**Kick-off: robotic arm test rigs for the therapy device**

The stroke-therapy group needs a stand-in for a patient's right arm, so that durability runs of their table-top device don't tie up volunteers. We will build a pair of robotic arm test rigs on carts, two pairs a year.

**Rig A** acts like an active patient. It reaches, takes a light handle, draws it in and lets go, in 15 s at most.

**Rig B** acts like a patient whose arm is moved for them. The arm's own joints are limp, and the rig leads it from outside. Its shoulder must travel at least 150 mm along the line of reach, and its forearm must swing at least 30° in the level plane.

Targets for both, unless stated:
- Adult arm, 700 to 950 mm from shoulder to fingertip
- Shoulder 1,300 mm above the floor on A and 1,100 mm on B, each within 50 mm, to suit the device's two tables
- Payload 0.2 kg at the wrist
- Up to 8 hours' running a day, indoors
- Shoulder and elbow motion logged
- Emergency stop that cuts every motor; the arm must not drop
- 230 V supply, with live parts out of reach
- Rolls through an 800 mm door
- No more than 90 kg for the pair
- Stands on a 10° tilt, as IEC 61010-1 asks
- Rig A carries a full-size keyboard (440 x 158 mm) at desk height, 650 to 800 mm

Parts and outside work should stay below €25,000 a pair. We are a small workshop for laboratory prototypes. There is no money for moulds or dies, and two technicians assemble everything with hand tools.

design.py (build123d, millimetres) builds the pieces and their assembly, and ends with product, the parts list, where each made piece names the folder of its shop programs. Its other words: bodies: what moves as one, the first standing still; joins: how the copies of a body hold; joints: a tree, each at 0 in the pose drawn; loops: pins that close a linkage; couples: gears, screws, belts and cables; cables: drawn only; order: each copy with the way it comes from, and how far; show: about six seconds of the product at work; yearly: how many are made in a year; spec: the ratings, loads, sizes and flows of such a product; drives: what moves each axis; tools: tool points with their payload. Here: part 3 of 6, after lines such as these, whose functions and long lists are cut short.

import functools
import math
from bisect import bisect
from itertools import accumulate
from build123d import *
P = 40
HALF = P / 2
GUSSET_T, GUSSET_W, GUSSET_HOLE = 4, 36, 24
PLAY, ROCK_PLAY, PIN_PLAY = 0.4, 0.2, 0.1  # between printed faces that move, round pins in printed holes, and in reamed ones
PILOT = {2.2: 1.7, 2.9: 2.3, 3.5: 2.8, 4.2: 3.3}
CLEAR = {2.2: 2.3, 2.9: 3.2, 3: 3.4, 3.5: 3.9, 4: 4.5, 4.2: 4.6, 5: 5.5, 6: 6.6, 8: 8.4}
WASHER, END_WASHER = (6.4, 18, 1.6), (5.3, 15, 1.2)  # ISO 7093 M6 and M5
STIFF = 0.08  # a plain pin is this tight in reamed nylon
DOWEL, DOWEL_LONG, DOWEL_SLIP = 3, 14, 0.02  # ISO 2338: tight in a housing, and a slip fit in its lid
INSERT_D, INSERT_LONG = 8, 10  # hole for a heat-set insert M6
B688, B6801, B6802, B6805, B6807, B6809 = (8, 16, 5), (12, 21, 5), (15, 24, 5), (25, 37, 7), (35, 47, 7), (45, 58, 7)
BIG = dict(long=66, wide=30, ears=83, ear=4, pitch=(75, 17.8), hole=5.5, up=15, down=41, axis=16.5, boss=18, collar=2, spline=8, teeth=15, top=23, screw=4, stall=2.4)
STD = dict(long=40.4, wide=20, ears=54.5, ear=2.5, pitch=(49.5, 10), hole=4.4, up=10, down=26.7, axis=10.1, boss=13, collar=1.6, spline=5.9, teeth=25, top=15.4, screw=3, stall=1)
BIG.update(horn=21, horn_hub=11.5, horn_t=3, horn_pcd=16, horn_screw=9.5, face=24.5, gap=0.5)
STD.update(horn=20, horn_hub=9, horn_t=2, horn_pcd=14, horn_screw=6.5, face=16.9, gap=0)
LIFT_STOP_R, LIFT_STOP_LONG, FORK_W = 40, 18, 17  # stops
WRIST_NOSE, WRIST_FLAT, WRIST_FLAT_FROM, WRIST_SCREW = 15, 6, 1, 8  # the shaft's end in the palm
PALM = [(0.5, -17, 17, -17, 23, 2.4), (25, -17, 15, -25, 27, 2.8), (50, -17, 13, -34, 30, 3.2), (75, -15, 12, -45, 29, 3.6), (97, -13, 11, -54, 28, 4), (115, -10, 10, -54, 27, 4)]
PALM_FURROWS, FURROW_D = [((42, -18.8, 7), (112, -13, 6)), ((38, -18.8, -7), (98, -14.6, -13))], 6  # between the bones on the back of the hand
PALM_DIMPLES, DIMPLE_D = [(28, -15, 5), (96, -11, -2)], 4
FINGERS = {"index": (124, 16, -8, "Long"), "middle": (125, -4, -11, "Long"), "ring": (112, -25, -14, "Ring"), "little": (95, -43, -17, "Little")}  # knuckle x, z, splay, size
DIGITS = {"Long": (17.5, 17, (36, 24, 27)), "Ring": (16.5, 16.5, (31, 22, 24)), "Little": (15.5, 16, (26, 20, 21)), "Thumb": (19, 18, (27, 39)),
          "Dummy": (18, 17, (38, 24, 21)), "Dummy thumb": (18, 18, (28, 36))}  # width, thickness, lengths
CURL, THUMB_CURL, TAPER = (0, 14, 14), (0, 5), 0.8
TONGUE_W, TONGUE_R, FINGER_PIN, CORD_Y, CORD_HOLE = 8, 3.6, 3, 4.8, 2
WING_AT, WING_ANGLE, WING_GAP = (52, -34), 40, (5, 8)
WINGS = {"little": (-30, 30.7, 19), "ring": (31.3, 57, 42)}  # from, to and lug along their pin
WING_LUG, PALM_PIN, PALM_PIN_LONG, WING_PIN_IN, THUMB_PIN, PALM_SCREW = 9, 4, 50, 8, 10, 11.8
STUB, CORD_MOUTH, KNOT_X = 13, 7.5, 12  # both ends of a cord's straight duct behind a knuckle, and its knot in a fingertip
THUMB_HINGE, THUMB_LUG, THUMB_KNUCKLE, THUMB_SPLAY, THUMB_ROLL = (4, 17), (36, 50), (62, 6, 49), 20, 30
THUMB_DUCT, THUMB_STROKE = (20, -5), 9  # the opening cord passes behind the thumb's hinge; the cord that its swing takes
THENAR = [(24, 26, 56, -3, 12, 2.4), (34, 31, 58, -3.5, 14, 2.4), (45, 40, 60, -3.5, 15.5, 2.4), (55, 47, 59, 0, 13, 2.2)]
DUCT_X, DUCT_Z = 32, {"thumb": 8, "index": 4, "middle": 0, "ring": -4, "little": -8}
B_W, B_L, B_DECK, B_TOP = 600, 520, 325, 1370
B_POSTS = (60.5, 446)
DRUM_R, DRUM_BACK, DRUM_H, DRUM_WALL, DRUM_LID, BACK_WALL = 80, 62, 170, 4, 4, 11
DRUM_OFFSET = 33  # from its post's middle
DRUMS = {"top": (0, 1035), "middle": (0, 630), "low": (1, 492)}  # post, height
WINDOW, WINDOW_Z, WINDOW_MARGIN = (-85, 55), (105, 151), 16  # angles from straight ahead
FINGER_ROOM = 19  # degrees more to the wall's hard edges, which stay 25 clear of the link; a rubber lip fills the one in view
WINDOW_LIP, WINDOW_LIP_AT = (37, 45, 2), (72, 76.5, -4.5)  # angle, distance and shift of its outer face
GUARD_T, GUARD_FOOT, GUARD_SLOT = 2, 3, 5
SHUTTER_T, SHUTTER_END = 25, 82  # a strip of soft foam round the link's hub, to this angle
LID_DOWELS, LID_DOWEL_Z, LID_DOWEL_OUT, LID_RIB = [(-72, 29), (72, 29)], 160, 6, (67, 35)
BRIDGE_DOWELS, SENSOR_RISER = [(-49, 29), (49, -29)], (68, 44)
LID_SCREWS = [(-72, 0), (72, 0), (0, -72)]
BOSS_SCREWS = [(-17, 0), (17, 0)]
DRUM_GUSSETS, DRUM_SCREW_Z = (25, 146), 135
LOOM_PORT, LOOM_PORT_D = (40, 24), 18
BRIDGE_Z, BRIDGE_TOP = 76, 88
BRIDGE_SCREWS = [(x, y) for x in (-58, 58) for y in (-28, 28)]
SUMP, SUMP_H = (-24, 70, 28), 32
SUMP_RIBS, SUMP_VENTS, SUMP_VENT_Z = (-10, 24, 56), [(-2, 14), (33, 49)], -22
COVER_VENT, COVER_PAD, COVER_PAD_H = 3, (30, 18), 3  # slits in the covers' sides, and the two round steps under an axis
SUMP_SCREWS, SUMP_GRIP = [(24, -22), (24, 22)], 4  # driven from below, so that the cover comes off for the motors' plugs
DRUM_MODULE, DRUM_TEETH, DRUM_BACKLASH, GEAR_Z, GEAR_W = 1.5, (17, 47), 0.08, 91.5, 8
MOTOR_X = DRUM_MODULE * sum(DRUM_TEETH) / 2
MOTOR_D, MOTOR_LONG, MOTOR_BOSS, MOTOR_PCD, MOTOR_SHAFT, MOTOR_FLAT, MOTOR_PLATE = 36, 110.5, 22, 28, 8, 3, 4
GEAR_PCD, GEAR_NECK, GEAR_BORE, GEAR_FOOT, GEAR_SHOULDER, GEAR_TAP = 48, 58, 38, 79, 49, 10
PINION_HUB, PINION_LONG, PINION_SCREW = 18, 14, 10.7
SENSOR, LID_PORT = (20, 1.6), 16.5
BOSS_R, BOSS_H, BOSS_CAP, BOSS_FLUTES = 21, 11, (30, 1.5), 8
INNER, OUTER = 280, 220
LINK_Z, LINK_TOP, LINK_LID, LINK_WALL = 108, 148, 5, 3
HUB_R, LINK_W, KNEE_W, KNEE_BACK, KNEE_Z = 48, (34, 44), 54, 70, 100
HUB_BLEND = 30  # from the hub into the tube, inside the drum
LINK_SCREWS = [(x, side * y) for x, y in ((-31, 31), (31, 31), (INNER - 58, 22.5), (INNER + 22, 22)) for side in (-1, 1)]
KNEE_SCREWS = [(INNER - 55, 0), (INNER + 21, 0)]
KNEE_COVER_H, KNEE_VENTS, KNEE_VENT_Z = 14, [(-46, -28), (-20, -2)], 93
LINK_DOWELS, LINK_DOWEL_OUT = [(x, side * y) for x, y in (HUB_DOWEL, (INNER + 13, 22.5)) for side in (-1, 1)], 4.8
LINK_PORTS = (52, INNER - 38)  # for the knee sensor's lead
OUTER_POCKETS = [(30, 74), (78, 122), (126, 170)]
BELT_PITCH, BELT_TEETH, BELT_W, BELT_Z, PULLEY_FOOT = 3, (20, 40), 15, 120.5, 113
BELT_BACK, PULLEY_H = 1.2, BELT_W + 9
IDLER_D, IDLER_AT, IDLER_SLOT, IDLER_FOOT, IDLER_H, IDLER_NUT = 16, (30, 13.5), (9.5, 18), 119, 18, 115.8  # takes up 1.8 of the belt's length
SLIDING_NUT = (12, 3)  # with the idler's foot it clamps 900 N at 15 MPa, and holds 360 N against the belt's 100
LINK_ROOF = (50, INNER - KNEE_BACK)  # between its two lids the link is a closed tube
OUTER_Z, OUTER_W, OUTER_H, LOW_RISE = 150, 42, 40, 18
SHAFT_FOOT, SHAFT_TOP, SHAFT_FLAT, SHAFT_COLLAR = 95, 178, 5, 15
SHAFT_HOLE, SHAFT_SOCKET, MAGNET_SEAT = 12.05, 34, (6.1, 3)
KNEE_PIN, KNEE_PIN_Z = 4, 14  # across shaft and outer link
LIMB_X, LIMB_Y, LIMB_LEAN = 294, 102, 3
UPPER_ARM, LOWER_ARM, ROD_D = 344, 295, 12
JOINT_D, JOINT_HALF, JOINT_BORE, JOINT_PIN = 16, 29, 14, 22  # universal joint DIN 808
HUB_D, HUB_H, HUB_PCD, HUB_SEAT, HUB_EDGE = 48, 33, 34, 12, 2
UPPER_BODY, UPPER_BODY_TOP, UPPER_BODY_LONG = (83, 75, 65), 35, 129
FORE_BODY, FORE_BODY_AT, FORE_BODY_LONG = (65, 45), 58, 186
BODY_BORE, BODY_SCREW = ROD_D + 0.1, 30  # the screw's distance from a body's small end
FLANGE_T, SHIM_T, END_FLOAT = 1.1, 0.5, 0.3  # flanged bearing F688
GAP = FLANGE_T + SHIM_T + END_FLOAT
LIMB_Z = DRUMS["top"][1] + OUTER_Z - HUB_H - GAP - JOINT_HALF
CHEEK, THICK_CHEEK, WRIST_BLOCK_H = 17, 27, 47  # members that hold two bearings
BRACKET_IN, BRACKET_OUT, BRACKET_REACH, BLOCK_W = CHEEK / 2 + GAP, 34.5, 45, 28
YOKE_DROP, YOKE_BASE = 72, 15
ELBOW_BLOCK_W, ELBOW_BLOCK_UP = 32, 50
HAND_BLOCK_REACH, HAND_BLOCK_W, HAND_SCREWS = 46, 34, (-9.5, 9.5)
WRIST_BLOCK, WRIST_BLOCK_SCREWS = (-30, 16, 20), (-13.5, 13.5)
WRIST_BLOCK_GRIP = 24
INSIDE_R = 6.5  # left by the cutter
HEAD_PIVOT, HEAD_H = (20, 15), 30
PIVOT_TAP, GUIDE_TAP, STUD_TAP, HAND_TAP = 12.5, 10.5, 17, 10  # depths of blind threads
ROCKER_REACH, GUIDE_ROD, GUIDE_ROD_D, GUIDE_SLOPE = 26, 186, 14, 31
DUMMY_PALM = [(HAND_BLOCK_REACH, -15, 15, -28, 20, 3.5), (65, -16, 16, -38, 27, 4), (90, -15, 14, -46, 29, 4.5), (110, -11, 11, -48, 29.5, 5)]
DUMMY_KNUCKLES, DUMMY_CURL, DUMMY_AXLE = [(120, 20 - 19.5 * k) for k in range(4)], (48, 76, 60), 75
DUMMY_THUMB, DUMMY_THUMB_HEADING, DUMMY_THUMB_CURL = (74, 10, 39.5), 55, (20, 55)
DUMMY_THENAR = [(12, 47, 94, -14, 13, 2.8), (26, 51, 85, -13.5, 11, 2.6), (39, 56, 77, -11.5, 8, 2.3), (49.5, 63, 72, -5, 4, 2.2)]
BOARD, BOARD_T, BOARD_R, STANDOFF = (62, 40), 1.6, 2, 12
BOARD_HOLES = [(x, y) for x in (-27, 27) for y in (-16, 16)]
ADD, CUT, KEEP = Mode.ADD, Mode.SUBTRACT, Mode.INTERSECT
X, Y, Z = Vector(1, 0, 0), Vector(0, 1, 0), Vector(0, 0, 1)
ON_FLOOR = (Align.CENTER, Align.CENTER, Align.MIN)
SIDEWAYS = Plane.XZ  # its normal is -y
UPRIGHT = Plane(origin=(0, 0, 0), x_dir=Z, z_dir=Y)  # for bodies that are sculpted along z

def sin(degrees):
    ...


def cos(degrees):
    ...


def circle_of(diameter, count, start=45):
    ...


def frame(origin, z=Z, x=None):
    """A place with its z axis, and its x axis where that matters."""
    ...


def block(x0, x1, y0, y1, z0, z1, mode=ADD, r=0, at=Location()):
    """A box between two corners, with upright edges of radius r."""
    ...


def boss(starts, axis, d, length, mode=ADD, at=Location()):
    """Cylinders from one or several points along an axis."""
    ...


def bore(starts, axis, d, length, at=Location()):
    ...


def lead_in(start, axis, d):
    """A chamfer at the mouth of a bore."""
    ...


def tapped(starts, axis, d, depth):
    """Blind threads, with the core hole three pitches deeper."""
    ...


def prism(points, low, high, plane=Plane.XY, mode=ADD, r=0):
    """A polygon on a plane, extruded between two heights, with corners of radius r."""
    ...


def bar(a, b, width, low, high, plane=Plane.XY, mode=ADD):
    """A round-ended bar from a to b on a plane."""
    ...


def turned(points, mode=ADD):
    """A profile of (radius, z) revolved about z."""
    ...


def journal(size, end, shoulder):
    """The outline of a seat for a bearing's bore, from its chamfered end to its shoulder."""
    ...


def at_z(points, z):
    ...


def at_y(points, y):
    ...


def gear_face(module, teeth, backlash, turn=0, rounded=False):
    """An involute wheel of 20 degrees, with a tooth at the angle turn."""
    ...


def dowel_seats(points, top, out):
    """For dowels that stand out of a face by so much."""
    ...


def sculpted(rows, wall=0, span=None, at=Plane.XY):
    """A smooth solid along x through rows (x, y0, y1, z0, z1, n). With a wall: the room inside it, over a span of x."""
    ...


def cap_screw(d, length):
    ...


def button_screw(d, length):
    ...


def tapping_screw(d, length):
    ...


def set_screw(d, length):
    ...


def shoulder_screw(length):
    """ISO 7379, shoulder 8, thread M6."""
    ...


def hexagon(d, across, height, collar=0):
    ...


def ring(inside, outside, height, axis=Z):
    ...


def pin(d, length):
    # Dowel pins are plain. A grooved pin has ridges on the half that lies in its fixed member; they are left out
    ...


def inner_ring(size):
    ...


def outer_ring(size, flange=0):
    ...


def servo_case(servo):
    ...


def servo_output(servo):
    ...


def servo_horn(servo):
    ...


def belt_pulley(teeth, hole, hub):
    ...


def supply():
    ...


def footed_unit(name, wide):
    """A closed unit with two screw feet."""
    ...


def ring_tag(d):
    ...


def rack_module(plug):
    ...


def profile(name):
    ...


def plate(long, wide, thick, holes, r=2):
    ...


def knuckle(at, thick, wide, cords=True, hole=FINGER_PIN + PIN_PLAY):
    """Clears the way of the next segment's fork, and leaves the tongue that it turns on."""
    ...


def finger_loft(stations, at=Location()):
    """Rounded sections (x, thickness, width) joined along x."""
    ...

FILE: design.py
def segment(size, k):
    """Segment k of a digit: a fork at the origin, and a tongue or the fingertip at its far end."""
    wide, thick, lengths = DIGITS[size]
    long, thick, last, cords = lengths[k], thick - k * TAPER, k == len(lengths) - 1, not size.startswith("Dummy")
    with BuildPart() as part:
        if last:
            finger_loft([(-thick / 2 - 1, thick - 0.6, wide - 0.6), (long / 2, thick - 1.2, wide - 1.6), (long, thick - 4.5, wide - 5.5)])
            fillet(part.edges().group_by(Axis.X)[-1], 0.24 * thick)
        else:
            finger_loft([(-thick / 2 - 1, thick - 0.6, wide - 0.6), (long / 3, thick, wide), (long, thick - 1.6, wide - 1.2)])
        with BuildSketch(Plane.XY.offset(-wide)):
            Rectangle(thick, 2 * thick, align=(Align.MAX, Align.CENTER))
            Circle(thick / 2, mode=CUT)
        extrude(amount=2 * wide, mode=CUT)
        block(-thick, TONGUE_R + 1.5, -thick, thick, -TONGUE_W / 2 - 0.3, TONGUE_W / 2 + 0.3, CUT)
        if not last:
            knuckle(Pos(long, 0, 0), thick - TAPER, wide, cords, FINGER_PIN + (PIN_PLAY if cords else -STIFF))
        if cords:
            bore([(0, y, 0) for y in (-CORD_Y, CORD_Y)], X, CORD_HOLE, KNOT_X if last else long)
        if cords and last:
            bore((KNOT_X, -thick, 0), Y, 3.5, 2 * thick)  # the cords are knotted here
        bore((0, 0, -wide), Z, FINGER_PIN - STIFF, 2 * wide)
    return part.part


WING_PIN = frame((WING_AT[0], 0, WING_AT[1]), (cos(WING_ANGLE), 0, sin(WING_ANGLE)), (sin(WING_ANGLE), 0, -cos(WING_ANGLE)))  # x points into the wings
PALM_PINS = frame((THUMB_PIN, *THUMB_HINGE), X), WING_PIN * Pos(0, 0, WING_PIN_IN)
KNUCKLES = {name: Pos(x, 0, z) * Rot(0, -splay, 0) for name, (x, z, splay, _) in FINGERS.items()}
KNUCKLES["thumb"] = Pos(*THUMB_KNUCKLE) * Rot(0, -THUMB_SPLAY, 0) * Rot(-THUMB_ROLL, 0, 0)


def duct(digit, side):
    """Both ends of a cord's straight way from the palm's window to a digit's root."""
    return Vector(DUCT_X, side * CORD_Y, DUCT_Z[digit]), (KNUCKLES[digit] * Pos(-STUB, side * CORD_Y, 0)).position


def cord_ducts():
    for digit in FINGERS:
        for side in (-1, 1):
            start, end = duct(digit, side)
            bore(tuple(start - (end - start).normalized() * 2), end - start, CORD_HOLE + 0.6, (end - start).length + 3)


def finger_root(at, size, cords=True, reach=18):
    wide, thick, _ = DIGITS[size]
    finger_loft([(-reach, thick + 1, wide), (-2, thick - 0.5, wide - 0.5)], at)
    knuckle(at, thick, wide, cords, FINGER_PIN + (PIN_PLAY if cords else -STIFF))


def finger_room(finger):
    """Clears the way of a finger that the next piece carries."""
    side = DIGITS[FINGERS[finger][3]][0] / 2 + 1.5
    block(-10, 60, -30, 30, -side, side, CUT, at=KNUCKLES[finger])


def make_palm():
    y, z = THUMB_HINGE
    with BuildPart() as palm:
        add(sculpted(PALM))
        block(WING_GAP[0], 90, -30, 30, -40, WINGS["ring"][1] + 0.6, CUT, at=WING_PIN)
        for _, _, lug in WINGS.values():
            block(-6.6, 10, -8.5, 30, lug - PLAY, lug + WING_LUG + PLAY, CUT, at=WING_PIN)
        for finger in ("index", "middle"):
            finger_root(KNUCKLES[finger], "Long")
        finger_room("ring")
        block(THUMB_LUG[0] - PLAY, THUMB_LUG[1] + PLAY, y - 7.5, 30, z - 7.5, 40, CUT)
        boss((-1, 0, 0), X, 17.6, 2)  # bears on the wrist bearing's inner ring
        with BuildSketch(Plane.YZ.offset(1)):
            Circle(7.6)
            Rectangle(20, 12.2, mode=KEEP)
        extrude(amount=14.5, mode=CUT)
        bore((-1, 0, 0), X, 15.2, 2.2)
        block(15.5, DUCT_X, -8, 30, -10.5, 10.5, CUT)  # window in which the cords fan out
        bore((WRIST_SCREW, 0, 0), Y, CLEAR[3], 20)
        bore((WRIST_SCREW, PALM_SCREW, 0), Y, 6.2, 10)
        for at in PALM_PINS:
            bore((0, 0, 0), -Z, PALM_PIN + PLAY, 30, at)
            bore((0, 0, 0), Z, PALM_PIN - STIFF, PALM_PIN_LONG + 2, at)
        bore((*THUMB_DUCT, 0), Z, CORD_HOLE + 0.6, 30)
        for start, end in PALM_FURROWS:
            bore(start, Vector(end) - start, FURROW_D, math.dist(start, end))
        bore(PALM_DIMPLES, -Y, DIMPLE_D, 5)
        cord_ducts()
    return palm.part


def palm_wing(finger):
    low, high, lug = WINGS[finger]
    with BuildPart() as wing:
        add(sculpted(PALM))
        block(WING_GAP[1], 90, -30, 30, low, high, KEEP, at=WING_PIN)
        block(-10, 60, -30, 30, -50, 50, CUT, at=KNUCKLES[finger])
        finger_root(KNUCKLES[finger], FINGERS[finger][3], reach=15)
        if finger == "ring":
            finger_room("little")
        bar((0, 0), (10, 0), 12, lug, lug + WING_LUG, Plane(WING_PIN))
        bore((0, 0, lug), Z, PALM_PIN + PIN_PLAY, WING_LUG, WING_PIN)
        cord_ducts()  # the next finger's cords cross its lug
    return wing.part


def make_ring_wing():
    return palm_wing("ring")


def make_little_wing():
    return palm_wing("little")


def make_thumb_base():
    with BuildPart() as base:
        add(sculpted(THENAR, at=UPRIGHT))
        bore((0, *THUMB_HINGE), X, 31, 80)  # clears the edge of the palm
        bar(THUMB_HINGE, (THUMB_HINGE[0] + 1, THUMB_HINGE[1] + 16), 12, *THUMB_LUG, Plane.YZ)
        finger_root(KNUCKLES["thumb"], "Thumb", reach=15)
        bore([(0, y, 0) for y in (-CORD_Y, CORD_Y)], -X, CORD_HOLE, 40, KNUCKLES["thumb"])
        bore((THUMB_LUG[0], *THUMB_HINGE), X, PALM_PIN + PIN_PLAY, 20)
    return base.part


DUMMY_ROOTS = [Pos(x, 0, z) for x, z in DUMMY_KNUCKLES]
DUMMY_THUMB_ROOT = Pos(*DUMMY_THUMB) * Rot(0, 0, DUMMY_THUMB_HEADING) * Rot(180, 0, 0)


def make_dummy_palm():
    """The origin is the limb's wrist."""
    with BuildPart() as palm:
        add(sculpted(DUMMY_PALM))
        for root in DUMMY_ROOTS:
            finger_root(root, "Dummy", False)
        add(sculpted(DUMMY_THENAR, at=UPRIGHT))
        finger_root(DUMMY_THUMB_ROOT, "Dummy thumb", False, 16)
        block(HAND_BLOCK_REACH + 8, 100, -9, 30, -26, 14, CUT)  # hollow of the hand
        bore([(HAND_BLOCK_REACH, 0, z) for z in HAND_SCREWS], X, CLEAR[4], 8)
        bore([(98, 0, z) for z in HAND_SCREWS], X, 4.5, 20)  # a key passes between the knuckles
    return palm.part


# ======== Rig B: drums; the origin is on the axis, at the floor, and the frame lies toward +y

def drum_outline(r, back, low, high, mode=ADD):
    with BuildSketch(Plane.XY.offset(low), mode=Mode.PRIVATE) as outline:
        with BuildLine():
            ThreePointArc((-r, 0), (0, -r), (r, 0))
            Polyline((r, 0), (r, back), (-r, back), (-r, 0))
        make_face()
    extrude(outline.sketch, high - low, dir=Z, mode=mode)


def window_fan(gap=0):
    return [(0, 0), *[(2 * DRUM_R * sin(a), -2 * DRUM_R * cos(a)) for a in (WINDOW[0] + gap, -15, WINDOW[1] - gap)]]


LID_Z, INSIDE_BACK = DRUM_H - DRUM_LID, DRUM_BACK - BACK_WALL
DRUM_INSERTS = [(HALF - DRUM_OFFSET + GUSSET_HOLE, z) for z in DRUM_GUSSETS]
LIP_PLACE = Rot(0, 0, WINDOW_LIP_AT[0]) * frame((WINDOW_LIP_AT[2], -WINDOW_LIP_AT[1], sum(WINDOW_Z) / 2), Y, X)


def make_drum():
    with BuildPart() as drum:
        drum_outline(DRUM_R, DRUM_BACK, 0, LID_Z)
        block(-DRUM_R, DRUM_R, INSIDE_BACK, DRUM_BACK, LID_Z, DRUM_H)
        drum_outline(DRUM_R - DRUM_WALL, INSIDE_BACK, DRUM_WALL, DRUM_H, CUT)
        prism(window_fan(), WINDOW_Z[0], DRUM_H, mode=CUT)
        boss(at_z(LID_SCREWS[:2], 0), Z, 10, LID_Z)
        for side in (-1, 1):  # ribs for the lid's dowels, and ledges that fill the guard's notches for them
            for low, high in ((WINDOW_Z[1], LID_DOWEL_Z - PLAY), (WINDOW_Z[0] - DRUM_WALL, WINDOW_Z[0])):
                block(side * LID_RIB[0], side * (DRUM_R - 2), 0, LID_RIB[1], low, high)
        bore(at_z(LID_SCREWS[:2], LID_Z), -Z, PILOT[3.5], 14)
        prism(window_fan(-FINGER_ROOM), *WINDOW_Z, mode=CUT)
        drum_outline(DRUM_R - DRUM_WALL, INSIDE_BACK, *WINDOW_Z, CUT)
        block(-WINDOW_LIP[0] / 2, WINDOW_LIP[0] / 2, (WINDOW_Z[0] - WINDOW_Z[1]) / 2, (WINDOW_Z[1] - WINDOW_Z[0]) / 2, 0, WINDOW_LIP[2] + 1, CUT, at=LIP_PLACE)
        dowel_seats(LID_DOWELS, LID_DOWEL_Z, LID_DOWEL_OUT)
        boss(at_z(BRIDGE_DOWELS, 0), Z, 9, BRIDGE_Z)
        boss(at_z(BRIDGE_SCREWS, 0), Z, 14, BRIDGE_Z)
        for x, y in BRIDGE_SCREWS:
            block(x, math.copysign(DRUM_R - 2 if y > 0 else 73, x), y - 2, y + 2, 0, BRIDGE_Z)  # ribs to the wall
        bore(at_z(BRIDGE_SCREWS, BRIDGE_Z), -Z, PILOT[3.5], 15)
        dowel_seats(BRIDGE_DOWELS, BRIDGE_Z, DOWEL_LONG / 2)
        bar((0, 0), (MOTOR_X, 0), MOTOR_D + 3, 0, DRUM_WALL, mode=CUT)
        boss(at_z(SUMP_SCREWS, 0), Z, 9, 14)
        bore(at_z(SUMP_SCREWS, 0), Z, PILOT[3.5], 14)
        bore(at_y(DRUM_INSERTS, DRUM_BACK), -Y, INSERT_D, BACK_WALL)
        bore((-DRUM_OFFSET, DRUM_BACK, DRUM_SCREW_Z), -Y, CLEAR[6], BACK_WALL)
        bore((-DRUM_OFFSET, INSIDE_BACK, DRUM_SCREW_Z), Y, WASHER[1] + 0.6, WASHER[2])
        bore(at_y([LOOM_PORT], DRUM_BACK), -Y, LOOM_PORT_D, BACK_WALL)
    return drum.part


def make_window_lip():
    """Folds away from a finger that the link brings against it."""
    return plate(*WINDOW_LIP, [], 1)


def make_gear_guard():
    """A floor level with the window's sill, which shuts the gears in; the bridge's screws hold it."""
    top, low = WINDOW_Z[0], WINDOW_Z[0] - GUARD_T
    with BuildPart() as guard:
        drum_outline(DRUM_R - DRUM_WALL - PLAY, INSIDE_BACK - PLAY, low, top)
        for side in (-1, 1):
            block(side * (LID_RIB[0] - PLAY), side * DRUM_R, -5 - PLAY, LID_RIB[1] + PLAY, low, top, CUT)
        bore((0, 0, low), Z, 2 * gear_tip(DRUM_TEETH[1]) + 1.5, GUARD_T)
        bar((0, 0), (MOTOR_X, 0), PINION_HUB + 3, low, top, mode=CUT)
        with BuildSketch(Plane.XY.offset(low)):  # the knee sensor's lead swings in this slot
            with BuildLine(mode=Mode.PRIVATE) as swing:
                CenterArc((0, 0), LINK_PORTS[0], WINDOW[0] + WINDOW_MARGIN - 90, WINDOW[1] - WINDOW[0] - 2 * WINDOW_MARGIN)
            SlotArc(swing.edge(), GUARD_SLOT)
        extrude(amount=GUARD_T, dir=Z, mode=CUT)
        bore((*SENSOR_RISER, low), Z, GUARD_SLOT, GUARD_T)
        boss(at_z(BRIDGE_SCREWS, BRIDGE_TOP), Z, 11, low - BRIDGE_TOP)
        bore(at_z(BRIDGE_SCREWS, BRIDGE_TOP), Z, CLEAR[3.5], GUARD_FOOT)
        bore(at_z(BRIDGE_SCREWS, BRIDGE_TOP + GUARD_FOOT), Z, 7.5, top - BRIDGE_TOP)
    return guard.part


def make_lintel():
    """Closes the window above the link."""
    with BuildPart() as lintel:
        turned([(DRUM_R - DRUM_WALL, WINDOW_Z[1]), (DRUM_R, WINDOW_Z[1]), (DRUM_R, LID_Z), (DRUM_R - DRUM_WALL, LID_Z)])
        prism(window_fan(0.1), 0, DRUM_H, mode=KEEP)
        boss(at_z(LID_SCREWS[2:], WINDOW_Z[1]), Z, 10, LID_Z - WINDOW_Z[1])
        bore(at_z(LID_SCREWS[2:], LID_Z), -Z, PILOT[3.5], 20)
    return lintel.part


TOP_SEAT = LID_Z - 6


def make_drum_lid():
    with BuildPart() as lid:
        drum_outline(DRUM_R, INSIDE_BACK - 0.2, LID_Z, DRUM_H)
        turned([(0, TOP_SEAT), (14, TOP_SEAT), (14, LID_Z), (0, LID_Z)])
        seat = B6801[1] / 2
        turned([(0, TOP_SEAT), (seat + 0.5, TOP_SEAT), (seat, TOP_SEAT + 0.5), (seat, TOP_SEAT + 5), (9.2, TOP_SEAT + 5), (9.2, DRUM_H), (0, DRUM_H)], CUT)
        bore(at_z(LID_SCREWS, LID_Z), Z, CLEAR[3.5], DRUM_LID)
        for x, y in LID_DOWELS:
            block(x - math.copysign(12, x), x + math.copysign(3.6, x), y - 10, y + 8, LID_DOWEL_Z, LID_Z, r=3)
        bore(at_z(LID_DOWELS, LID_DOWEL_Z), Z, DOWEL + DOWEL_SLIP, LID_DOWEL_OUT + 2)
        bore(at_z(BOSS_SCREWS, LID_Z), Z, CLEAR[2.9], DRUM_LID)
        bore((0, LID_PORT, LID_Z), Z, 4.8, DRUM_LID)  # the sensor's lead
    return lid.part


def make_sensor_boss():
    with BuildPart() as cap:
        Cylinder(BOSS_R, BOSS_H, align=ON_FLOOR)
        chamfer(cap.edges().sort_by(Axis.Z)[-1], 2)
        boss((0, 0, BOSS_H), Z, *BOSS_CAP)
        bore(at_z(circle_of(2 * BOSS_R + 4, BOSS_FLUTES, 180 / BOSS_FLUTES), 0), Z, 6, BOSS_H)
        Box(SENSOR[0] + 0.2, SENSOR[0] + 0.2, SENSOR[1], align=ON_FLOOR, mode=CUT)
        block(-4, 4, -4, 18.6, 0, 8.5, CUT, r=2)
        bore(at_z(BOSS_SCREWS, 0), Z, PILOT[2.9], 7.5)
    return cap.part


def cover_pad(x, floor):
    for k, d in enumerate(COVER_PAD):
        boss((x, 0, floor - k * COVER_PAD_H), -Z, d, COVER_PAD_H)

def make_motor_cover():
    """Hangs under the drum, round the end of the drum's motor."""
    x0, x1, side = SUMP
    with BuildPart() as cover:
        block(x0, x1, -side, side, -SUMP_H, 0, r=14)
        chamfer(cover.edges().group_by(Axis.Z)[0], 2)
        block(x0 + 3, x1 - 3, 3 - side, side - 3, 3 - SUMP_H, 0, CUT, r=11)
        boss(at_z(SUMP_SCREWS, 0), -Z, 11, SUMP_H - 3)
        boss([(x, y, 0) for x in SUMP_RIBS for y in (-side, side)], -Z, 4, SUMP_H - 3)
        for ends in SUMP_VENTS:
            bar(*[(x, SUMP_VENT_Z) for x in ends], COVER_VENT, -side, side, SIDEWAYS, CUT)
        cover_pad(0, -SUMP_H)
        bore(at_z(SUMP_SCREWS, 0), -Z, CLEAR[3.5], SUMP_GRIP)
        bore(at_z(SUMP_SCREWS, -SUMP_GRIP), -Z, 7.2, SUMP_H)
    return cover.part


def make_bridge():
    """Carries the main bearing and the drum's motor."""
    seat = B6809[1] / 2
    with BuildPart() as bridge:
        block(-66, 66, -36, 36, BRIDGE_Z, BRIDGE_TOP, r=7)
        turned([(0, BRIDGE_Z), (27, BRIDGE_Z), (27, BRIDGE_TOP - B6809[2]), (seat, BRIDGE_TOP - B6809[2]), (seat, BRIDGE_TOP - 0.5), (seat + 0.5, BRIDGE_TOP), (0, BRIDGE_TOP)], CUT)
        bar((MOTOR_X, 0), (80, 0), MOTOR_D + 0.5, BRIDGE_Z, BRIDGE_TOP - MOTOR_PLATE, mode=CUT)
        motor_seat(Pos(MOTOR_X, 0, BRIDGE_TOP - MOTOR_PLATE))
        bore(at_z(BRIDGE_SCREWS, BRIDGE_Z), Z, CLEAR[3.5], BRIDGE_TOP - BRIDGE_Z)
        bore(at_z(BRIDGE_DOWELS, BRIDGE_Z), Z, DOWEL + DOWEL_SLIP, BRIDGE_TOP - BRIDGE_Z)
    return bridge.part


def motor_seat(at):
    bore((0, 0, 0), Z, MOTOR_BOSS + 0.2, MOTOR_PLATE, at)
    bore(at_z(circle_of(MOTOR_PCD, 4), 0), Z, CLEAR[3], MOTOR_PLATE, at)


def gear_tip(teeth):
    return DRUM_MODULE * (teeth / 2 + 1)


DRUM_GEAR = [(B6809[0] / 2 - 0.5, GEAR_FOOT), (B6809[0] / 2, GEAR_FOOT + 0.5), (B6809[0] / 2, BRIDGE_TOP), (GEAR_SHOULDER / 2, BRIDGE_TOP), (GEAR_SHOULDER / 2, GEAR_Z),
             (GEAR_NECK / 2, GEAR_Z + GEAR_W), (GEAR_NECK / 2, LINK_Z - 0.5), (GEAR_NECK / 2 - 0.5, LINK_Z)]


def make_drum_gear():
    """The inner link's hollow spindle."""
    with BuildPart() as gear:
        extrude(gear_face(DRUM_MODULE, DRUM_TEETH[1], DRUM_BACKLASH).moved(Pos(0, 0, GEAR_Z)), GEAR_W, dir=Z)
        turned([(0, GEAR_FOOT), *DRUM_GEAR, (0, LINK_Z)])
        bore((0, 0, GEAR_FOOT), Z, GEAR_BORE, LINK_Z - GEAR_FOOT)
        tapped(at_z(circle_of(GEAR_PCD, 4), LINK_Z), -Z, 4, GEAR_TAP)
    return gear.part


def make_drum_pinion():
    with BuildPart() as pinion:
        extrude(gear_face(DRUM_MODULE, DRUM_TEETH[0], DRUM_BACKLASH), GEAR_W, dir=Z)
        boss((0, 0, GEAR_W), Z, PINION_HUB, PINION_LONG - GEAR_W)
        bore((0, 0, 0), Z, MOTOR_SHAFT, PINION_LONG)
        lead_in((0, 0, 0), Z, MOTOR_SHAFT)
        lead_in((0, 0, PINION_LONG), -Z, MOTOR_SHAFT)
        bore((0, 0, PINION_SCREW), Y, 4, PINION_HUB / 2)
    return pinion.part


# ======== Rig B: links; x runs along a link, heights are the drum's

def link_outline(inset, low, high, mode=ADD):
    root, knee = (w / 2 - inset for w in LINK_W)
    with BuildSketch(Plane.XY.offset(low), mode=Mode.PRIVATE) as outline:
        Circle(HUB_R - inset)
        Polygon((0, -root), (INNER - 50, -knee), (INNER - 50, knee), (0, root), align=None)
        if not inset:
            fillet(outline.vertices().filter_by_position(Axis.X, 1, HUB_R - 1), HUB_BLEND)
        with Locations((INNER + (KNEE_W / 2 - KNEE_BACK) / 2, 0)):
            RectangleRounded(KNEE_BACK + KNEE_W / 2 - 2 * inset, KNEE_W - 2 * inset, 5 - inset)
    extrude(outline.sketch, high - low, dir=Z, mode=mode)


def make_inner_link():
    top, floor = LINK_TOP - LINK_LID, LINK_Z + MOTOR_PLATE
    with BuildPart() as link:
        link_outline(0, top, LINK_TOP)
        block(*LINK_ROOF, -HUB_R, HUB_R, top, LINK_TOP, KEEP)
        link_outline(0, LINK_Z, top)
        block(INNER - KNEE_BACK, INNER + KNEE_W / 2, -KNEE_W / 2, KNEE_W / 2, KNEE_Z, LINK_Z, r=5)
        turned([(GEAR_NECK / 2 + 0.1, LINK_Z), (GEAR_NECK / 2 + 0.1, LINK_Z - 1.5), (GEAR_NECK / 2 + 0.6, LINK_Z - 2), (33, LINK_Z - 2), (33, LINK_Z)])  # centres it on the gear
        link_outline(LINK_WALL, floor, top, CUT)
        boss(at_z(LINK_SCREWS + LINK_DOWELS, floor), Z, 8, top - floor)
        dowel_seats(LINK_DOWELS, top, LINK_DOWEL_OUT)
        bore(at_z(LINK_SCREWS, top), -Z, PILOT[2.9], 9)
        idler, (near, far), nut = IDLER_AT[0], IDLER_SLOT, SLIDING_NUT[0] / 2 + ROCK_PLAY
        block(idler - 9, idler + 9, near - 6, far + 8.5, floor, IDLER_FOOT)  # the idler is set along this pad, and its nut slides under it
        block(idler - nut, idler + nut, near - 6, far + nut, floor - 0.6, IDLER_NUT, CUT)
        bar((idler, near), (idler, far), CLEAR[4], floor, IDLER_FOOT, mode=CUT)
        motor_seat(Pos(0, 0, LINK_Z))
        bore(at_z(circle_of(GEAR_PCD, 4), LINK_Z), Z, CLEAR[4], MOTOR_PLATE)
        bore((INNER, 0, KNEE_Z), Z, B6801[1], B6801[2])
        lead_in((INNER, 0, KNEE_Z), Z, B6801[1])
        bore((INNER, 0, KNEE_Z), Z, 18.4, floor - KNEE_Z)
        bore(at_z(KNEE_SCREWS, KNEE_Z), Z, PILOT[3.5], floor - KNEE_Z)
        bore([(x, 0, PULLEY_FOOT + 3) for x in (0, INNER)], Y, 5, HUB_R + 1)  # a key reaches the pulleys' set screws
        bore([(x, 0, KNEE_Z) for x in LINK_PORTS], Z, 7, floor - KNEE_Z)
    return link.part


def make_shutter():
    """Fills the drum's window on the limb's side of the link, and gives way to a finger."""
    with BuildPart() as shutter:
        turned([(HUB_R, LINK_Z), (HUB_R + SHUTTER_T, LINK_Z), (HUB_R + SHUTTER_T, LINK_TOP), (HUB_R, LINK_TOP)])
        prism([(0, 0), (2 * DRUM_R, 0), (2 * DRUM_R * cos(SHUTTER_END), 2 * DRUM_R * sin(SHUTTER_END))], LINK_Z, LINK_TOP, mode=KEEP)
        link_outline(0, LINK_Z, LINK_TOP, CUT)
    return shutter.part


STEADY_Z = PULLEY_FOOT + PULLEY_H + GAP
HUB_JOURNAL = journal(B6801, LID_Z + 1, TOP_SEAT)


def link_lid(x0, x1):
    low = LINK_TOP - LINK_LID
    screws, dowels = ([(x, y) for x, y in points if x0 < x < x1] for points in (LINK_SCREWS, LINK_DOWELS))
    link_outline(0, low, LINK_TOP)
    block(x0, x1, -DRUM_R, DRUM_R, low, LINK_TOP, KEEP)
    bore(at_z(screws, low), Z, CLEAR[2.9], LINK_LID)
    bore(at_z(screws, low + 2.4), Z, 6, LINK_LID)
    bore(at_z(dowels, low), Z, DOWEL + DOWEL_SLIP, LINK_LID)


def make_hub_lid():
    """Carries the link's upper journal, and the bearing that shares the belt's pull with the knee's motor."""
    low, tip = LINK_TOP - LINK_LID, HUB_JOURNAL[0][1]
    with BuildPart() as lid:
        link_lid(-DRUM_R, LINK_ROOF[0] - PLAY)
        turned([(0, LINK_TOP), (18, LINK_TOP), (12, TOP_SEAT - 2), (7.4, TOP_SEAT - 1), (7.4, TOP_SEAT), *HUB_JOURNAL[::-1], (0, tip)])
        bore((0, 0, tip), -Z, *MAGNET_SEAT)
        boss((0, 0, STEADY_Z), Z, 26, low - STEADY_Z)
        bore((0, 0, STEADY_Z), Z, B688[1], B688[2])
        lead_in((0, 0, STEADY_Z), Z, B688[1])
    return lid.part


def make_knee_lid():
    low = LINK_TOP - LINK_LID
    with BuildPart() as lid:
        link_lid(LINK_ROOF[1] + PLAY, INNER + KNEE_W)
        boss((INNER, 0, low), -Z, 30, 3)
        bore((INNER, 0, low), Z, B6801[1], B6801[2])
        lead_in((INNER, 0, LINK_TOP), -Z, B6801[1])
        bore((INNER, 0, low), -Z, 18.4, 3)
    return lid.part


KNEE_SENSOR_Z = SHAFT_FOOT - 4.6


def make_knee_cover():
    low = KNEE_Z - KNEE_COVER_H
    with BuildPart() as cover:
        block(INNER - KNEE_BACK, INNER + KNEE_W / 2, -KNEE_W / 2, KNEE_W / 2, low, KNEE_Z, r=5)
        chamfer(cover.edges().group_by(Axis.Z)[0], 1.5)
        block(INNER - KNEE_BACK + 3, INNER + KNEE_W / 2 - 3, 3 - KNEE_W / 2, KNEE_W / 2 - 3, low + 3, KNEE_Z, CUT, r=2)
        for ends in KNEE_VENTS:
            bar(*[(INNER + x, KNEE_VENT_Z) for x in ends], COVER_VENT, -KNEE_W / 2, KNEE_W / 2, SIDEWAYS, CUT)
        cover_pad(INNER, low)
        block(INNER - 12, INNER + 12, -12, 12, low, KNEE_SENSOR_Z + 1)
        block(INNER - 10.1, INNER + 10.1, -10.1, 10.1, KNEE_SENSOR_Z, KNEE_Z, CUT)
        boss(at_z(KNEE_SCREWS, low), Z, 11, KNEE_COVER_H)
        bore(at_z(KNEE_SCREWS, low), Z, CLEAR[3.5], KNEE_COVER_H)
    return cover.part


KNEE_SHAFT = [(SHAFT_COLLAR / 2, SHAFT_FOOT), (SHAFT_COLLAR / 2, KNEE_Z), (6, KNEE_Z), (6, SHAFT_TOP - 0.5), (5.5, SHAFT_TOP)]
SHAFT_FLAT_Z = (PULLEY_FOOT - 2, PULLEY_FOOT + 8)


def make_knee_shaft():
    with BuildPart() as shaft:
        turned([(0, SHAFT_FOOT), *KNEE_SHAFT, (0, SHAFT_TOP)])
        block(-6, 6, SHAFT_FLAT, 7, *SHAFT_FLAT_Z, CUT)
        bore((0, 0, SHAFT_FOOT), Z, *MAGNET_SEAT)
        bore((0, -6, OUTER_Z + KNEE_PIN_Z), Y, KNEE_PIN, 12)
    return shaft.part


def knee_socket(wide):
    bore((0, 0, 0), Z, SHAFT_HOLE, SHAFT_SOCKET)
    lead_in((0, 0, 0), Z, SHAFT_HOLE)
    bore((0, -wide / 2, KNEE_PIN_Z), Y, KNEE_PIN, wide)


def outer_link(end, rise):
    """A channel, open below, from the knee's shaft to x = end; the origin is on the shaft's spacer ring."""
    side = OUTER_W / 2
    prism([(-24, 0), (30, 0), (end, rise), (end, rise + OUTER_H), (30, OUTER_H), (-24, OUTER_H)], -side, side, SIDEWAYS)
    block(-30, -20, -side - 2, side + 2, 0, OUTER_H + 2, r=2)
    for x0, x1 in OUTER_POCKETS:
        prism([(x0, -1), (x1, -1), *[(x, OUTER_H - 4 + rise * (x - 30) / (end - 30)) for x in (x1, x0)]], 3.5 - side, side - 3.5, SIDEWAYS, CUT)
    knee_socket(OUTER_W)


def make_shoulder_link():
    with BuildPart() as link:
        outer_link(OUTER, 0)
        block(OUTER - 28, OUTER + 26, -OUTER_W / 2 - 2, OUTER_W / 2 + 2, 0, OUTER_H + 3, r=2)
        block(OUTER + 25, OUTER + 26, 2 - OUTER_W / 2, OUTER_W / 2 - 2, 4, OUTER_H - 1, CUT)
        bore((OUTER, 0, 0), Z, 20, 30)
        bore([(OUTER + x, y, 0) for x, y in circle_of(HUB_PCD, 4)], Z, PILOT[3.5], 15)
    return link.part


LOW_SCREW_Z = LOW_RISE + 16


def make_wrist_link():
    end = OUTER + WRIST_BLOCK[0]
    with BuildPart() as link:
        outer_link(end, LOW_RISE)
        bore([(end, y, LOW_SCREW_Z) for y in WRIST_BLOCK_SCREWS], -X, PILOT[4.2], 16)
    return link.part


# ======== Rig B: the limb and its gimbals

LIMB_ELBOW = Vector(LIMB_X - UPPER_ARM * sin(LIMB_LEAN), LIMB_Y, LIMB_Z - UPPER_ARM * cos(LIMB_LEAN))
BLOCK_TOP = LIMB_ELBOW.Z - YOKE_DROP - GAP
WRIST_BLOCK_SCREW_Z = DRUMS["low"][1] + OUTER_Z + LOW_SCREW_Z - BLOCK_TOP
ROD_SIDE = THICK_CHEEK / 2 + GAP + ROCKER_REACH  # from the middle knee to the guide rod's plane
DRUM_Y = B_L - P - DRUM_BACK
MIDDLE_KNEE = Vector(B_POSTS[0] + DRUM_OFFSET - math.sqrt(INNER**2 - (DRUM_Y - LIMB_Y - ROD_SIDE) ** 2), LIMB_Y + ROD_SIDE, DRUMS["middle"][1] + OUTER_Z)
ROD_WAY = Vector(cos(GUIDE_SLOPE), 0, -sin(GUIDE_SLOPE))
ROD_PIVOT = MIDDLE_KNEE + Vector(HEAD_PIVOT[0], -ROD_SIDE, HEAD_PIVOT[1])
ROD_END = ROD_PIVOT + ROD_WAY * (CHEEK / 2 + GAP + GUIDE_ROD) - Vector(LIMB_ELBOW.X, LIMB_Y, BLOCK_TOP)  # on the guide block


def bearing_bore(start, axis, length):
    """Reamed through for two flanged bearings 8 x 16 x 5."""
    bore(start, axis, B688[1], length)
    lead_in(start, axis, B688[1])
    lead_in(Vector(start) + axis * length, -axis, B688[1])


def make_knee_head():
    with BuildPart() as head:
        block(-14, HEAD_PIVOT[0] + 14, -THICK_CHEEK / 2, THICK_CHEEK / 2, 0, HEAD_H, r=3)
        knee_socket(THICK_CHEEK)
        bearing_bore((HEAD_PIVOT[0], -THICK_CHEEK / 2, HEAD_PIVOT[1]), Y, THICK_CHEEK)
    return head.part


def make_rocker():
    """Lets the guide rod rise and roll; z runs along the rod."""
    with BuildPart() as rocker:
        block(-12, 12, -12, ROCKER_REACH, -CHEEK / 2, CHEEK / 2, r=3)
        bearing_bore((0, 0, -CHEEK / 2), Z, CHEEK)
        tapped((0, ROCKER_REACH, 0), -Y, 6, PIVOT_TAP)
    return rocker.part


GUIDE_ROD_OUTLINE = [(2.3, -9), (3, -8.3), (3, -2), (2.3, -2), (2.3, 0), (GUIDE_ROD_D / 2 - 0.5, 0), (GUIDE_ROD_D / 2, 0.5), (GUIDE_ROD_D / 2, GUIDE_ROD - 0.5), (GUIDE_ROD_D / 2 - 0.5, GUIDE_ROD)]


def make_guide_rod():
    with BuildPart() as rod:
        turned([(0, -9), *GUIDE_ROD_OUTLINE, (0, GUIDE_ROD)])
        tapped((0, 0, GUIDE_ROD), -Z, 6, PIVOT_TAP)
    return rod.part


def make_guide_block():
    """Under the elbow's yoke; the origin is on its top."""
    face = lambda z: (ROD_END.X + (z - ROD_END.Z) * sin(GUIDE_SLOPE) / cos(GUIDE_SLOPE), z)
    with BuildPart() as guide:
        prism([face(0), face(ROD_END.Z - 9), (face(ROD_END.Z - 9)[0], -THICK_CHEEK), (15, -THICK_CHEEK), (15, 0)], -BLOCK_W / 2, BLOCK_W / 2, SIDEWAYS, r=1.5)
        bearing_bore((0, 0, 0), -Z, THICK_CHEEK)
        tapped(tuple(ROD_END), ROD_WAY, 6, GUIDE_TAP)
    return guide.part


def make_wrist_block():
    """Under the wrist's yoke; the origin is on its top."""
    x0, x1, side = WRIST_BLOCK
    with BuildPart() as end:
        block(x0, x1, -side, side, -WRIST_BLOCK_H, 0, r=2)
        bearing_bore((0, 0, 0), -Z, WRIST_BLOCK_H)
        bore([(x1, y, WRIST_BLOCK_SCREW_Z) for y in WRIST_BLOCK_SCREWS], -X, 4.5, x1 - x0)
        bore([(x1, y, WRIST_BLOCK_SCREW_Z) for y in WRIST_BLOCK_SCREWS], -X, 8.5, x1 - x0 - WRIST_BLOCK_GRIP)
    return end.part


YOKE_IN = BRACKET_OUT + GAP


def make_yoke():
    """The origin is the joint's centre; its cheek stands toward -y."""
    out, floor = -YOKE_IN - CHEEK, YOKE_BASE - YOKE_DROP
    with BuildPart() as yoke:
        prism([(out, -YOKE_DROP), (14, -YOKE_DROP), (14, floor), (-YOKE_IN, floor), (-YOKE_IN, 14), (out, 14)], -BLOCK_W / 2, BLOCK_W / 2, Plane.YZ)
        fillet(yoke.edges().filter_by(Axis.X).sort_by_distance((0, -YOKE_IN, floor))[0], INSIDE_R)
        chamfer(yoke.edges().filter_by(Axis.X).group_by(Axis.Y)[0], 3)
        bearing_bore((0, out, 0), Y, CHEEK)
        bore((0, 0, -YOKE_DROP), Z, 6, YOKE_BASE)
    return yoke.part


def limb_bracket(rolls):
    """The origin is the joint's centre; the forearm lies toward +x, the arm toward -y."""
    near = BRACKET_REACH - CHEEK
    with BuildPart() as bracket:
        prism([(-14, -BRACKET_OUT), (BRACKET_REACH, -BRACKET_OUT), (BRACKET_REACH, 14), (near, 14), (near, -BRACKET_IN), (-14, -BRACKET_IN)], -BLOCK_W / 2, BLOCK_W / 2)
        bar((near - INSIDE_R, -BRACKET_IN), (near - INSIDE_R, 0), 2 * INSIDE_R, -BLOCK_W / 2, BLOCK_W / 2, mode=CUT)  # relief for the cutter
        chamfer(bracket.edges().filter_by(Axis.Z).group_by(Axis.Y)[0], 3)
        bore((0, -BRACKET_OUT, 0), Y, 6, BRACKET_OUT - BRACKET_IN)
        if rolls:
            bearing_bore((near, 0, 0), X, CHEEK)
        else:
            bore((near, 0, 0), X, 8, CHEEK)
    return bracket.part


def make_elbow_bracket():
    return limb_bracket(False)


def make_wrist_bracket():
    return limb_bracket(True)


def make_elbow_block():
    with BuildPart() as lug:
        with BuildSketch(SIDEWAYS):
            Circle(ELBOW_BLOCK_W / 2)
            Rectangle(ELBOW_BLOCK_W, ELBOW_BLOCK_UP, align=(Align.CENTER, Align.MIN))
        extrude(amount=CHEEK / 2, both=True)
        bearing_bore((0, -CHEEK / 2, 0), Y, CHEEK)
        tapped((0, 0, ELBOW_BLOCK_UP), -Z, 8, STUD_TAP)
    return lug.part


def make_hand_block():
    with BuildPart() as lug:
        with BuildSketch(SIDEWAYS):
            Circle(BLOCK_W / 2)
            Polygon((0, -BLOCK_W / 2), (HAND_BLOCK_REACH, -HAND_BLOCK_W / 2), (HAND_BLOCK_REACH, HAND_BLOCK_W / 2), (0, BLOCK_W / 2), align=None)
        extrude(amount=BRACKET_IN, both=True)
        bore((0, -BRACKET_IN, 0), Y, CLEAR[6], 2 * BRACKET_IN)
        tapped([(HAND_BLOCK_REACH, 0, z) for z in HAND_SCREWS], -X, 4, HAND_TAP)
    return lug.part


def make_shoulder_hub():
    """The origin is on its top."""
    with BuildPart() as hub:
        turned([(0, 0), (HUB_D / 2, 0), (HUB_D / 2, HUB_EDGE - HUB_H), (HUB_D / 2 - HUB_EDGE, -HUB_H), (0, -HUB_H)])
        bearing_bore((0, 0, 0), -Z, HUB_H)
        bore(at_z(circle_of(HUB_PCD, 4), 0), -Z, CLEAR[3.5], HUB_H)
        bore(at_z(circle_of(HUB_PCD, 4), -HUB_SEAT), -Z, 7.5, HUB_H)
    return hub.part


SPINDLE_LONG = HUB_H + FLANGE_T + GAP + JOINT_BORE - 1
SPINDLE_PIN = -(HUB_H + FLANGE_T + GAP + JOINT_HALF - JOINT_PIN)
SPINDLE = [(3.5, -SPINDLE_LONG), (3.99, 0.5 - SPINDLE_LONG), (3.99, 0), (6, 0), (6, 3.5), (5.5, 4)]


def make_shoulder_spindle():
    with BuildPart() as spindle:
        turned([(0, -SPINDLE_LONG), *SPINDLE, (0, 4)])
        bore((-4, 0, SPINDLE_PIN), X, 3, 8)
    return spindle.part


STUD = [(3.1, -15), (4, -14.1), (4, -2.5), (3.1, -2.5), (3.1, 0), (ROD_D / 2 - 0.5, 0), (ROD_D / 2, 0.5)]  # M8 with its relief
UPPER_ROD, FORE_ROD = UPPER_ARM - ELBOW_BLOCK_UP - JOINT_HALF, LOWER_ARM - 2 * BRACKET_REACH - GAP
UPPER_ROD_END = [(ROD_D / 2, UPPER_ROD - 0.5), (ROD_D / 2 - 0.5, UPPER_ROD), (3.99, UPPER_ROD), (3.99, UPPER_ROD + 12.5), (3.5, UPPER_ROD + 13)]
FORE_ROD_END = [(ROD_D / 2, FORE_ROD - 0.5), (ROD_D / 2 - 0.5, FORE_ROD)]


def make_upper_rod():
    with BuildPart() as rod:
        turned([(0, STUD[0][1]), *STUD, *UPPER_ROD_END, (0, UPPER_ROD_END[-1][1])])
        bore((0, -4, UPPER_ROD + JOINT_HALF - JOINT_PIN), Y, 3, 8)
    return rod.part


def make_fore_rod():
    with BuildPart() as rod:
        turned([(0, STUD[0][1]), *STUD, *FORE_ROD_END, (0, FORE_ROD)])
        tapped((0, 0, FORE_ROD), -Z, 6, PIVOT_TAP)
    return rod.part


LIMB_BODIES = {  # diameter and edge radius at the small end, the same at the large end, length
    "Upper body": (UPPER_BODY[1], 1, UPPER_BODY[0], 8, UPPER_BODY_LONG),
    "Lower body": (UPPER_BODY[2], 5, UPPER_BODY[1], 1, UPPER_BODY_LONG),
    "Fore body": (FORE_BODY[1], 3, FORE_BODY[0], 14, FORE_BODY_LONG),
}


def limb_body(name):
    small, small_r, large, large_r, long = LIMB_BODIES[name]
    with BuildPart() as body:
        Cone(small / 2, large / 2, long, align=ON_FLOOR)
        fillet(body.edges().filter_by(GeomType.CIRCLE).sort_by(Axis.Z)[0], small_r)
        fillet(body.edges().filter_by(GeomType.CIRCLE).sort_by(Axis.Z)[-1], large_r)
        bore((0, 0, 0), Z, BODY_BORE, long)
        bore((0, 0, BODY_SCREW), Y, 6, large / 2)
    return body.part


# ======== Pieces that are one size of a family

def make_corner_post():
    return profile("Corner post")


def make_front_post():
    return profile("Front post")


def make_rear_post():
    return profile("Rear post")


def make_long_sill():
    return profile("Long sill")


def make_short_sill():
    return profile("Short sill")


def make_side_rail():
    return profile("Side rail")


def make_mullion():
    return profile("Mullion")


def make_long_round_rail():
    return profile("Long round rail")


def make_short_round_rail():
    return profile("Short round rail")


def make_column_rail():
    return profile("Column rail")


def make_column():
    return profile("Column")


def make_shoulder_beam():
    return profile("Shoulder beam")


def make_shoulder_rail():
    return profile("Shoulder rail")


def make_short_post():
    return profile("Short post")


def make_upright():
    return profile("Upright")


def make_cross_rail():
    return profile("Cross rail")


def make_post_rail():
    return profile("Post rail")


def make_side_sill():
    return profile("Side sill")


def make_front_deck_rail():
    return profile("Front deck rail")


def make_side_deck_rail():
    return profile("Side deck rail")


def make_drum_post():
    return profile("Drum post")


def make_upper_post():
    return profile("Upper post")


def make_top_rail():
    return profile("Top rail")


def make_long_root():
    return segment("Long", 0)


def make_long_middle():
    return segment("Long", 1)


def make_long_tip():
    return segment("Long", 2)


def make_ring_root():
    return segment("Ring", 0)


def make_ring_middle():
    return segment("Ring", 1)


def make_ring_tip():
    return segment("Ring", 2)


def make_little_root():
    return segment("Little", 0)


def make_little_middle():
    return segment("Little", 1)


def make_little_tip():
    return segment("Little", 2)


def make_thumb_root():
    return segment("Thumb", 0)


def make_thumb_tip():
    return segment("Thumb", 1)


def make_dummy_root():
    return segment("Dummy", 0)


def make_dummy_middle():
    return segment("Dummy", 1)


def make_dummy_tip():
    return segment("Dummy", 2)


def make_dummy_thumb_root():
    return segment("Dummy thumb", 0)


def make_dummy_thumb_tip():
    return segment("Dummy thumb", 1)


def make_upper_body():
    return limb_body("Upper body")


def make_lower_body():
    return limb_body("Lower body")


def make_fore_body():
    return limb_body("Fore body")


def make_servo_board():
    return plate(*BOARD, BOARD_T, [(x, y, 3.2) for x, y in BOARD_HOLES], BOARD_R)


def make_button_screw_m8x20():
    return button_screw(8, 20)


def make_button_screw_m6x12():
    return button_screw(6, 12)


def make_button_screw_m6x14():
    return button_screw(6, 14)


def make_button_screw_m6x20():
    return button_screw(6, 20)


def make_button_screw_m4x8():
    return button_screw(4, 8)


def make_button_screw_m4x6():
    return button_screw(4, 6)


def make_cap_screw_m3x6():
    return cap_screw(3, 6)


def make_cap_screw_m3x8():
    return cap_screw(3, 8)


def make_cap_screw_m4x12():
    return cap_screw(4, 12)


def make_cap_screw_m4x16():
    return cap_screw(4, 16)


def make_cap_screw_m4x25():
    return cap_screw(4, 25)


def make_cap_screw_m6x30():
    return cap_screw(6, 30)


def make_cap_screw_m8x80():
    return cap_screw(8, 80)


def make_cap_screw_m8x95():
    return cap_screw(8, 95)


def make_tapping_screw_2_2x6_5():
    return tapping_screw(2.2, 6.5)


def make_tapping_screw_2_2x9_5():
    return tapping_screw(2.2, 9.5)


def make_tapping_screw_2_9x9_5():
    return tapping_screw(2.9, 9.5)


def make_tapping_screw_2_9x13():
    return tapping_screw(2.9, 13)


def make_tapping_screw_2_9x16():
    return tapping_screw(2.9, 16)


def make_tapping_screw_2_9x32():
    return tapping_screw(2.9, 32)


def make_tapping_screw_3_5x16():
    return tapping_screw(3.5, 16)


def make_tapping_screw_3_5x22():
    return tapping_screw(3.5, 22)


def make_tapping_screw_3_5x25():
    return tapping_screw(3.5, 25)


def make_tapping_screw_4_2x16():
    return tapping_screw(4.2, 16)


def make_tapping_screw_4_2x38():
    return tapping_screw(4.2, 38)


def make_set_screw_m4x6():
    return set_screw(4, 6)


def make_set_screw_m6x16():
    return set_screw(6, 16)


def make_shoulder_screw_8x20():
    return shoulder_screw(20)


def make_shoulder_screw_8x30():
    return shoulder_screw(30)


def make_shoulder_screw_8x50():
    return shoulder_screw(50)


def make_lock_nut_m8():
    return hexagon(8, 13, 6.8, 2.4)


def make_sliding_nut():
    return plate(SLIDING_NUT[0], *SLIDING_NUT, [(0, 0, 4)], 1)


def make_lock_nut_m4():
    return hexagon(4, 7, 3.2, 1.8)


def make_clamp_washer():
    return ring(*WASHER)


def make_end_washer():
    return ring(*END_WASHER)


def make_shim():
    return ring(8.1, 10, SHIM_T)


def make_insert_m6():
    return ring(6, INSERT_D, INSERT_LONG, -Z)


def make_standoff():
    return hexagon(3, 5.5, 12)


def make_pin_3x14():
    return pin(3, 14)


def make_pin_3x16():
    return pin(3, 16)


def make_cross_pin():
    return pin(3, JOINT_D)


def make_pin_4x26():
    return pin(4, 26)


def make_pin_4x40():
    return pin(4, 40)


def make_pin_4x50():
    return pin(4, 50)


def make_pin_6x14():
    return pin(6, 14)


def make_pin_6x18():
    return pin(6, LIFT_STOP_LONG)


def make_pin_6x20():
    return pin(6, 20)


def make_pin_6x24():
    return pin(6, 24)


def make_pin_8x14():
    return pin(8, 14)


def make_bearing_6801_inner():
    return inner_ring(B6801)


def make_bearing_6801_outer():
    return outer_ring(B6801)


def make_bearing_6802_inner():
    return inner_ring(B6802)


def make_bearing_6802_outer():
    return outer_ring(B6802)


def make_bearing_6805_inner():
    return inner_ring(B6805)


def make_bearing_6805_outer():
    return outer_ring(B6805)


def make_bearing_6807_inner():
    return inner_ring(B6807)


def make_bearing_6807_outer():
    return outer_ring(B6807)


def make_bearing_6809_inner():
    return inner_ring(B6809)


def make_bearing_6809_outer():
    return outer_ring(B6809)


def make_bearing_688_inner():
    return inner_ring(B688)


def make_bearing_688_outer():
    return outer_ring(B688, FLANGE_T)


def make_knuckle_axle():
    return pin(FINGER_PIN, DUMMY_AXLE)


def make_large_servo():
    return servo_case(BIG)


def make_large_servo_output():
    return servo_output(BIG)


def make_servo():
    return servo_case(STD)


def make_servo_output():
    return servo_output(STD)


def make_large_horn():
    return servo_horn(BIG)


def make_horn():
    return servo_horn(STD)


def make_pot_nut():
    return hexagon(7, 10, 2.5)


def make_motor_pulley():
    return belt_pulley(BELT_TEETH[0], MOTOR_SHAFT, 18)


def make_knee_pulley():
    return belt_pulley(BELT_TEETH[1], 12, 24)


def make_spacer_ring():
    return ring(SHAFT_HOLE, SHAFT_COLLAR, OUTER_Z - LINK_TOP)


def make_magnet():
    return ring(0, 6, 3)


def make_earth_tag():
    return ring_tag(4)


def make_frame_earth_tag():
    return ring_tag(6)


def make_fuse_block():
    return footed_unit("Fuse block", 40)


def make_supply_12_v():
    return supply()


def make_supply_24_v():
    return supply()


def make_safety_relay():
    return footed_unit("Safety relay", 45)


def make_converter():
    return footed_unit("Converter", 74)


def make_computer():
    return footed_unit("Computer", 112)


def make_network_socket():
    return footed_unit("Network socket", 30)


def make_button_nut():
    return hexagon(22, 27, 6)


def make_drive_module():
    return rack_module(22)


def make_input_module():
    return rack_module(6)


# ======== Where each copy stands, what it moves with, and how it gets there

PLACES, BODIES, ORDER = {}, {"carts": []}, []
JOINS, JOINTS, LOOPS, COUPLES, DRIVES = [], [], [], [], []
HERE = Location()


def spot(at, *point):
    return [round(v, 4) for v in (at * Pos(*point or (0, 0, 0))).position]


def heading(at, way=Z):
    return [round(v, 6) for v in (at * Pos(*way)).position - at.position]


def put(piece, body, at):
    PLACES.setdefault(piece, []).append(at)
    name = f"{piece}-{len(PLACES[piece])}"
    BODIES.setdefault(body, []).append(name)
    return name


def copies(piece, shape):
    return [place * shape for place in PLACES[piece]]


def fit(steps, piece, body, at, way=Z, travel=50, **more):
    """One copy, which comes from a way in its own coordinates."""
    name = put(piece, body, at)
    steps.append({"put": [name], "from": heading(at, way), "travel": travel, **more})
    return name


def fit_unit(steps, parts, way=Z, travel=50):
    """The parts (piece, body, place) of one bought unit."""
    names = [put(*part) for part in parts]
    steps.append({"put": names, "from": heading(parts[0][2], way), "travel": travel})
    return names


def fasten(steps, piece, body, at, points, way=Z, travel=45):
    """Screws whose heads bear at these points and look toward way."""
    names = [put(piece, body, at * frame(point, way)) for point in points]
    steps.append({"put": names, "from": heading(at, way), "travel": travel})
    return names


def bring(steps, name, group, at, way, travel, **more):
    """A group that was built aside."""
    steps += [{"group": name, "steps": group}, {"put": ["@" + name], "from": heading(at, way), "travel": travel, **more}]


def hinge(name, on, moves, at, axis=Z, span=None, **more):
    JOINTS.append({"name": name, "type": "hinge", "on": on, "moves": moves, "at": spot(at), "axis": heading(at, axis), **({"range": list(span)} if span else {}), **more})


def bearing(steps, size, inner, outer, at, way=Z, travel=80):
    return fit_unit(steps, [(f"Bearing {size} inner", inner, at), (f"Bearing {size} outer", outer, at)], way, travel)
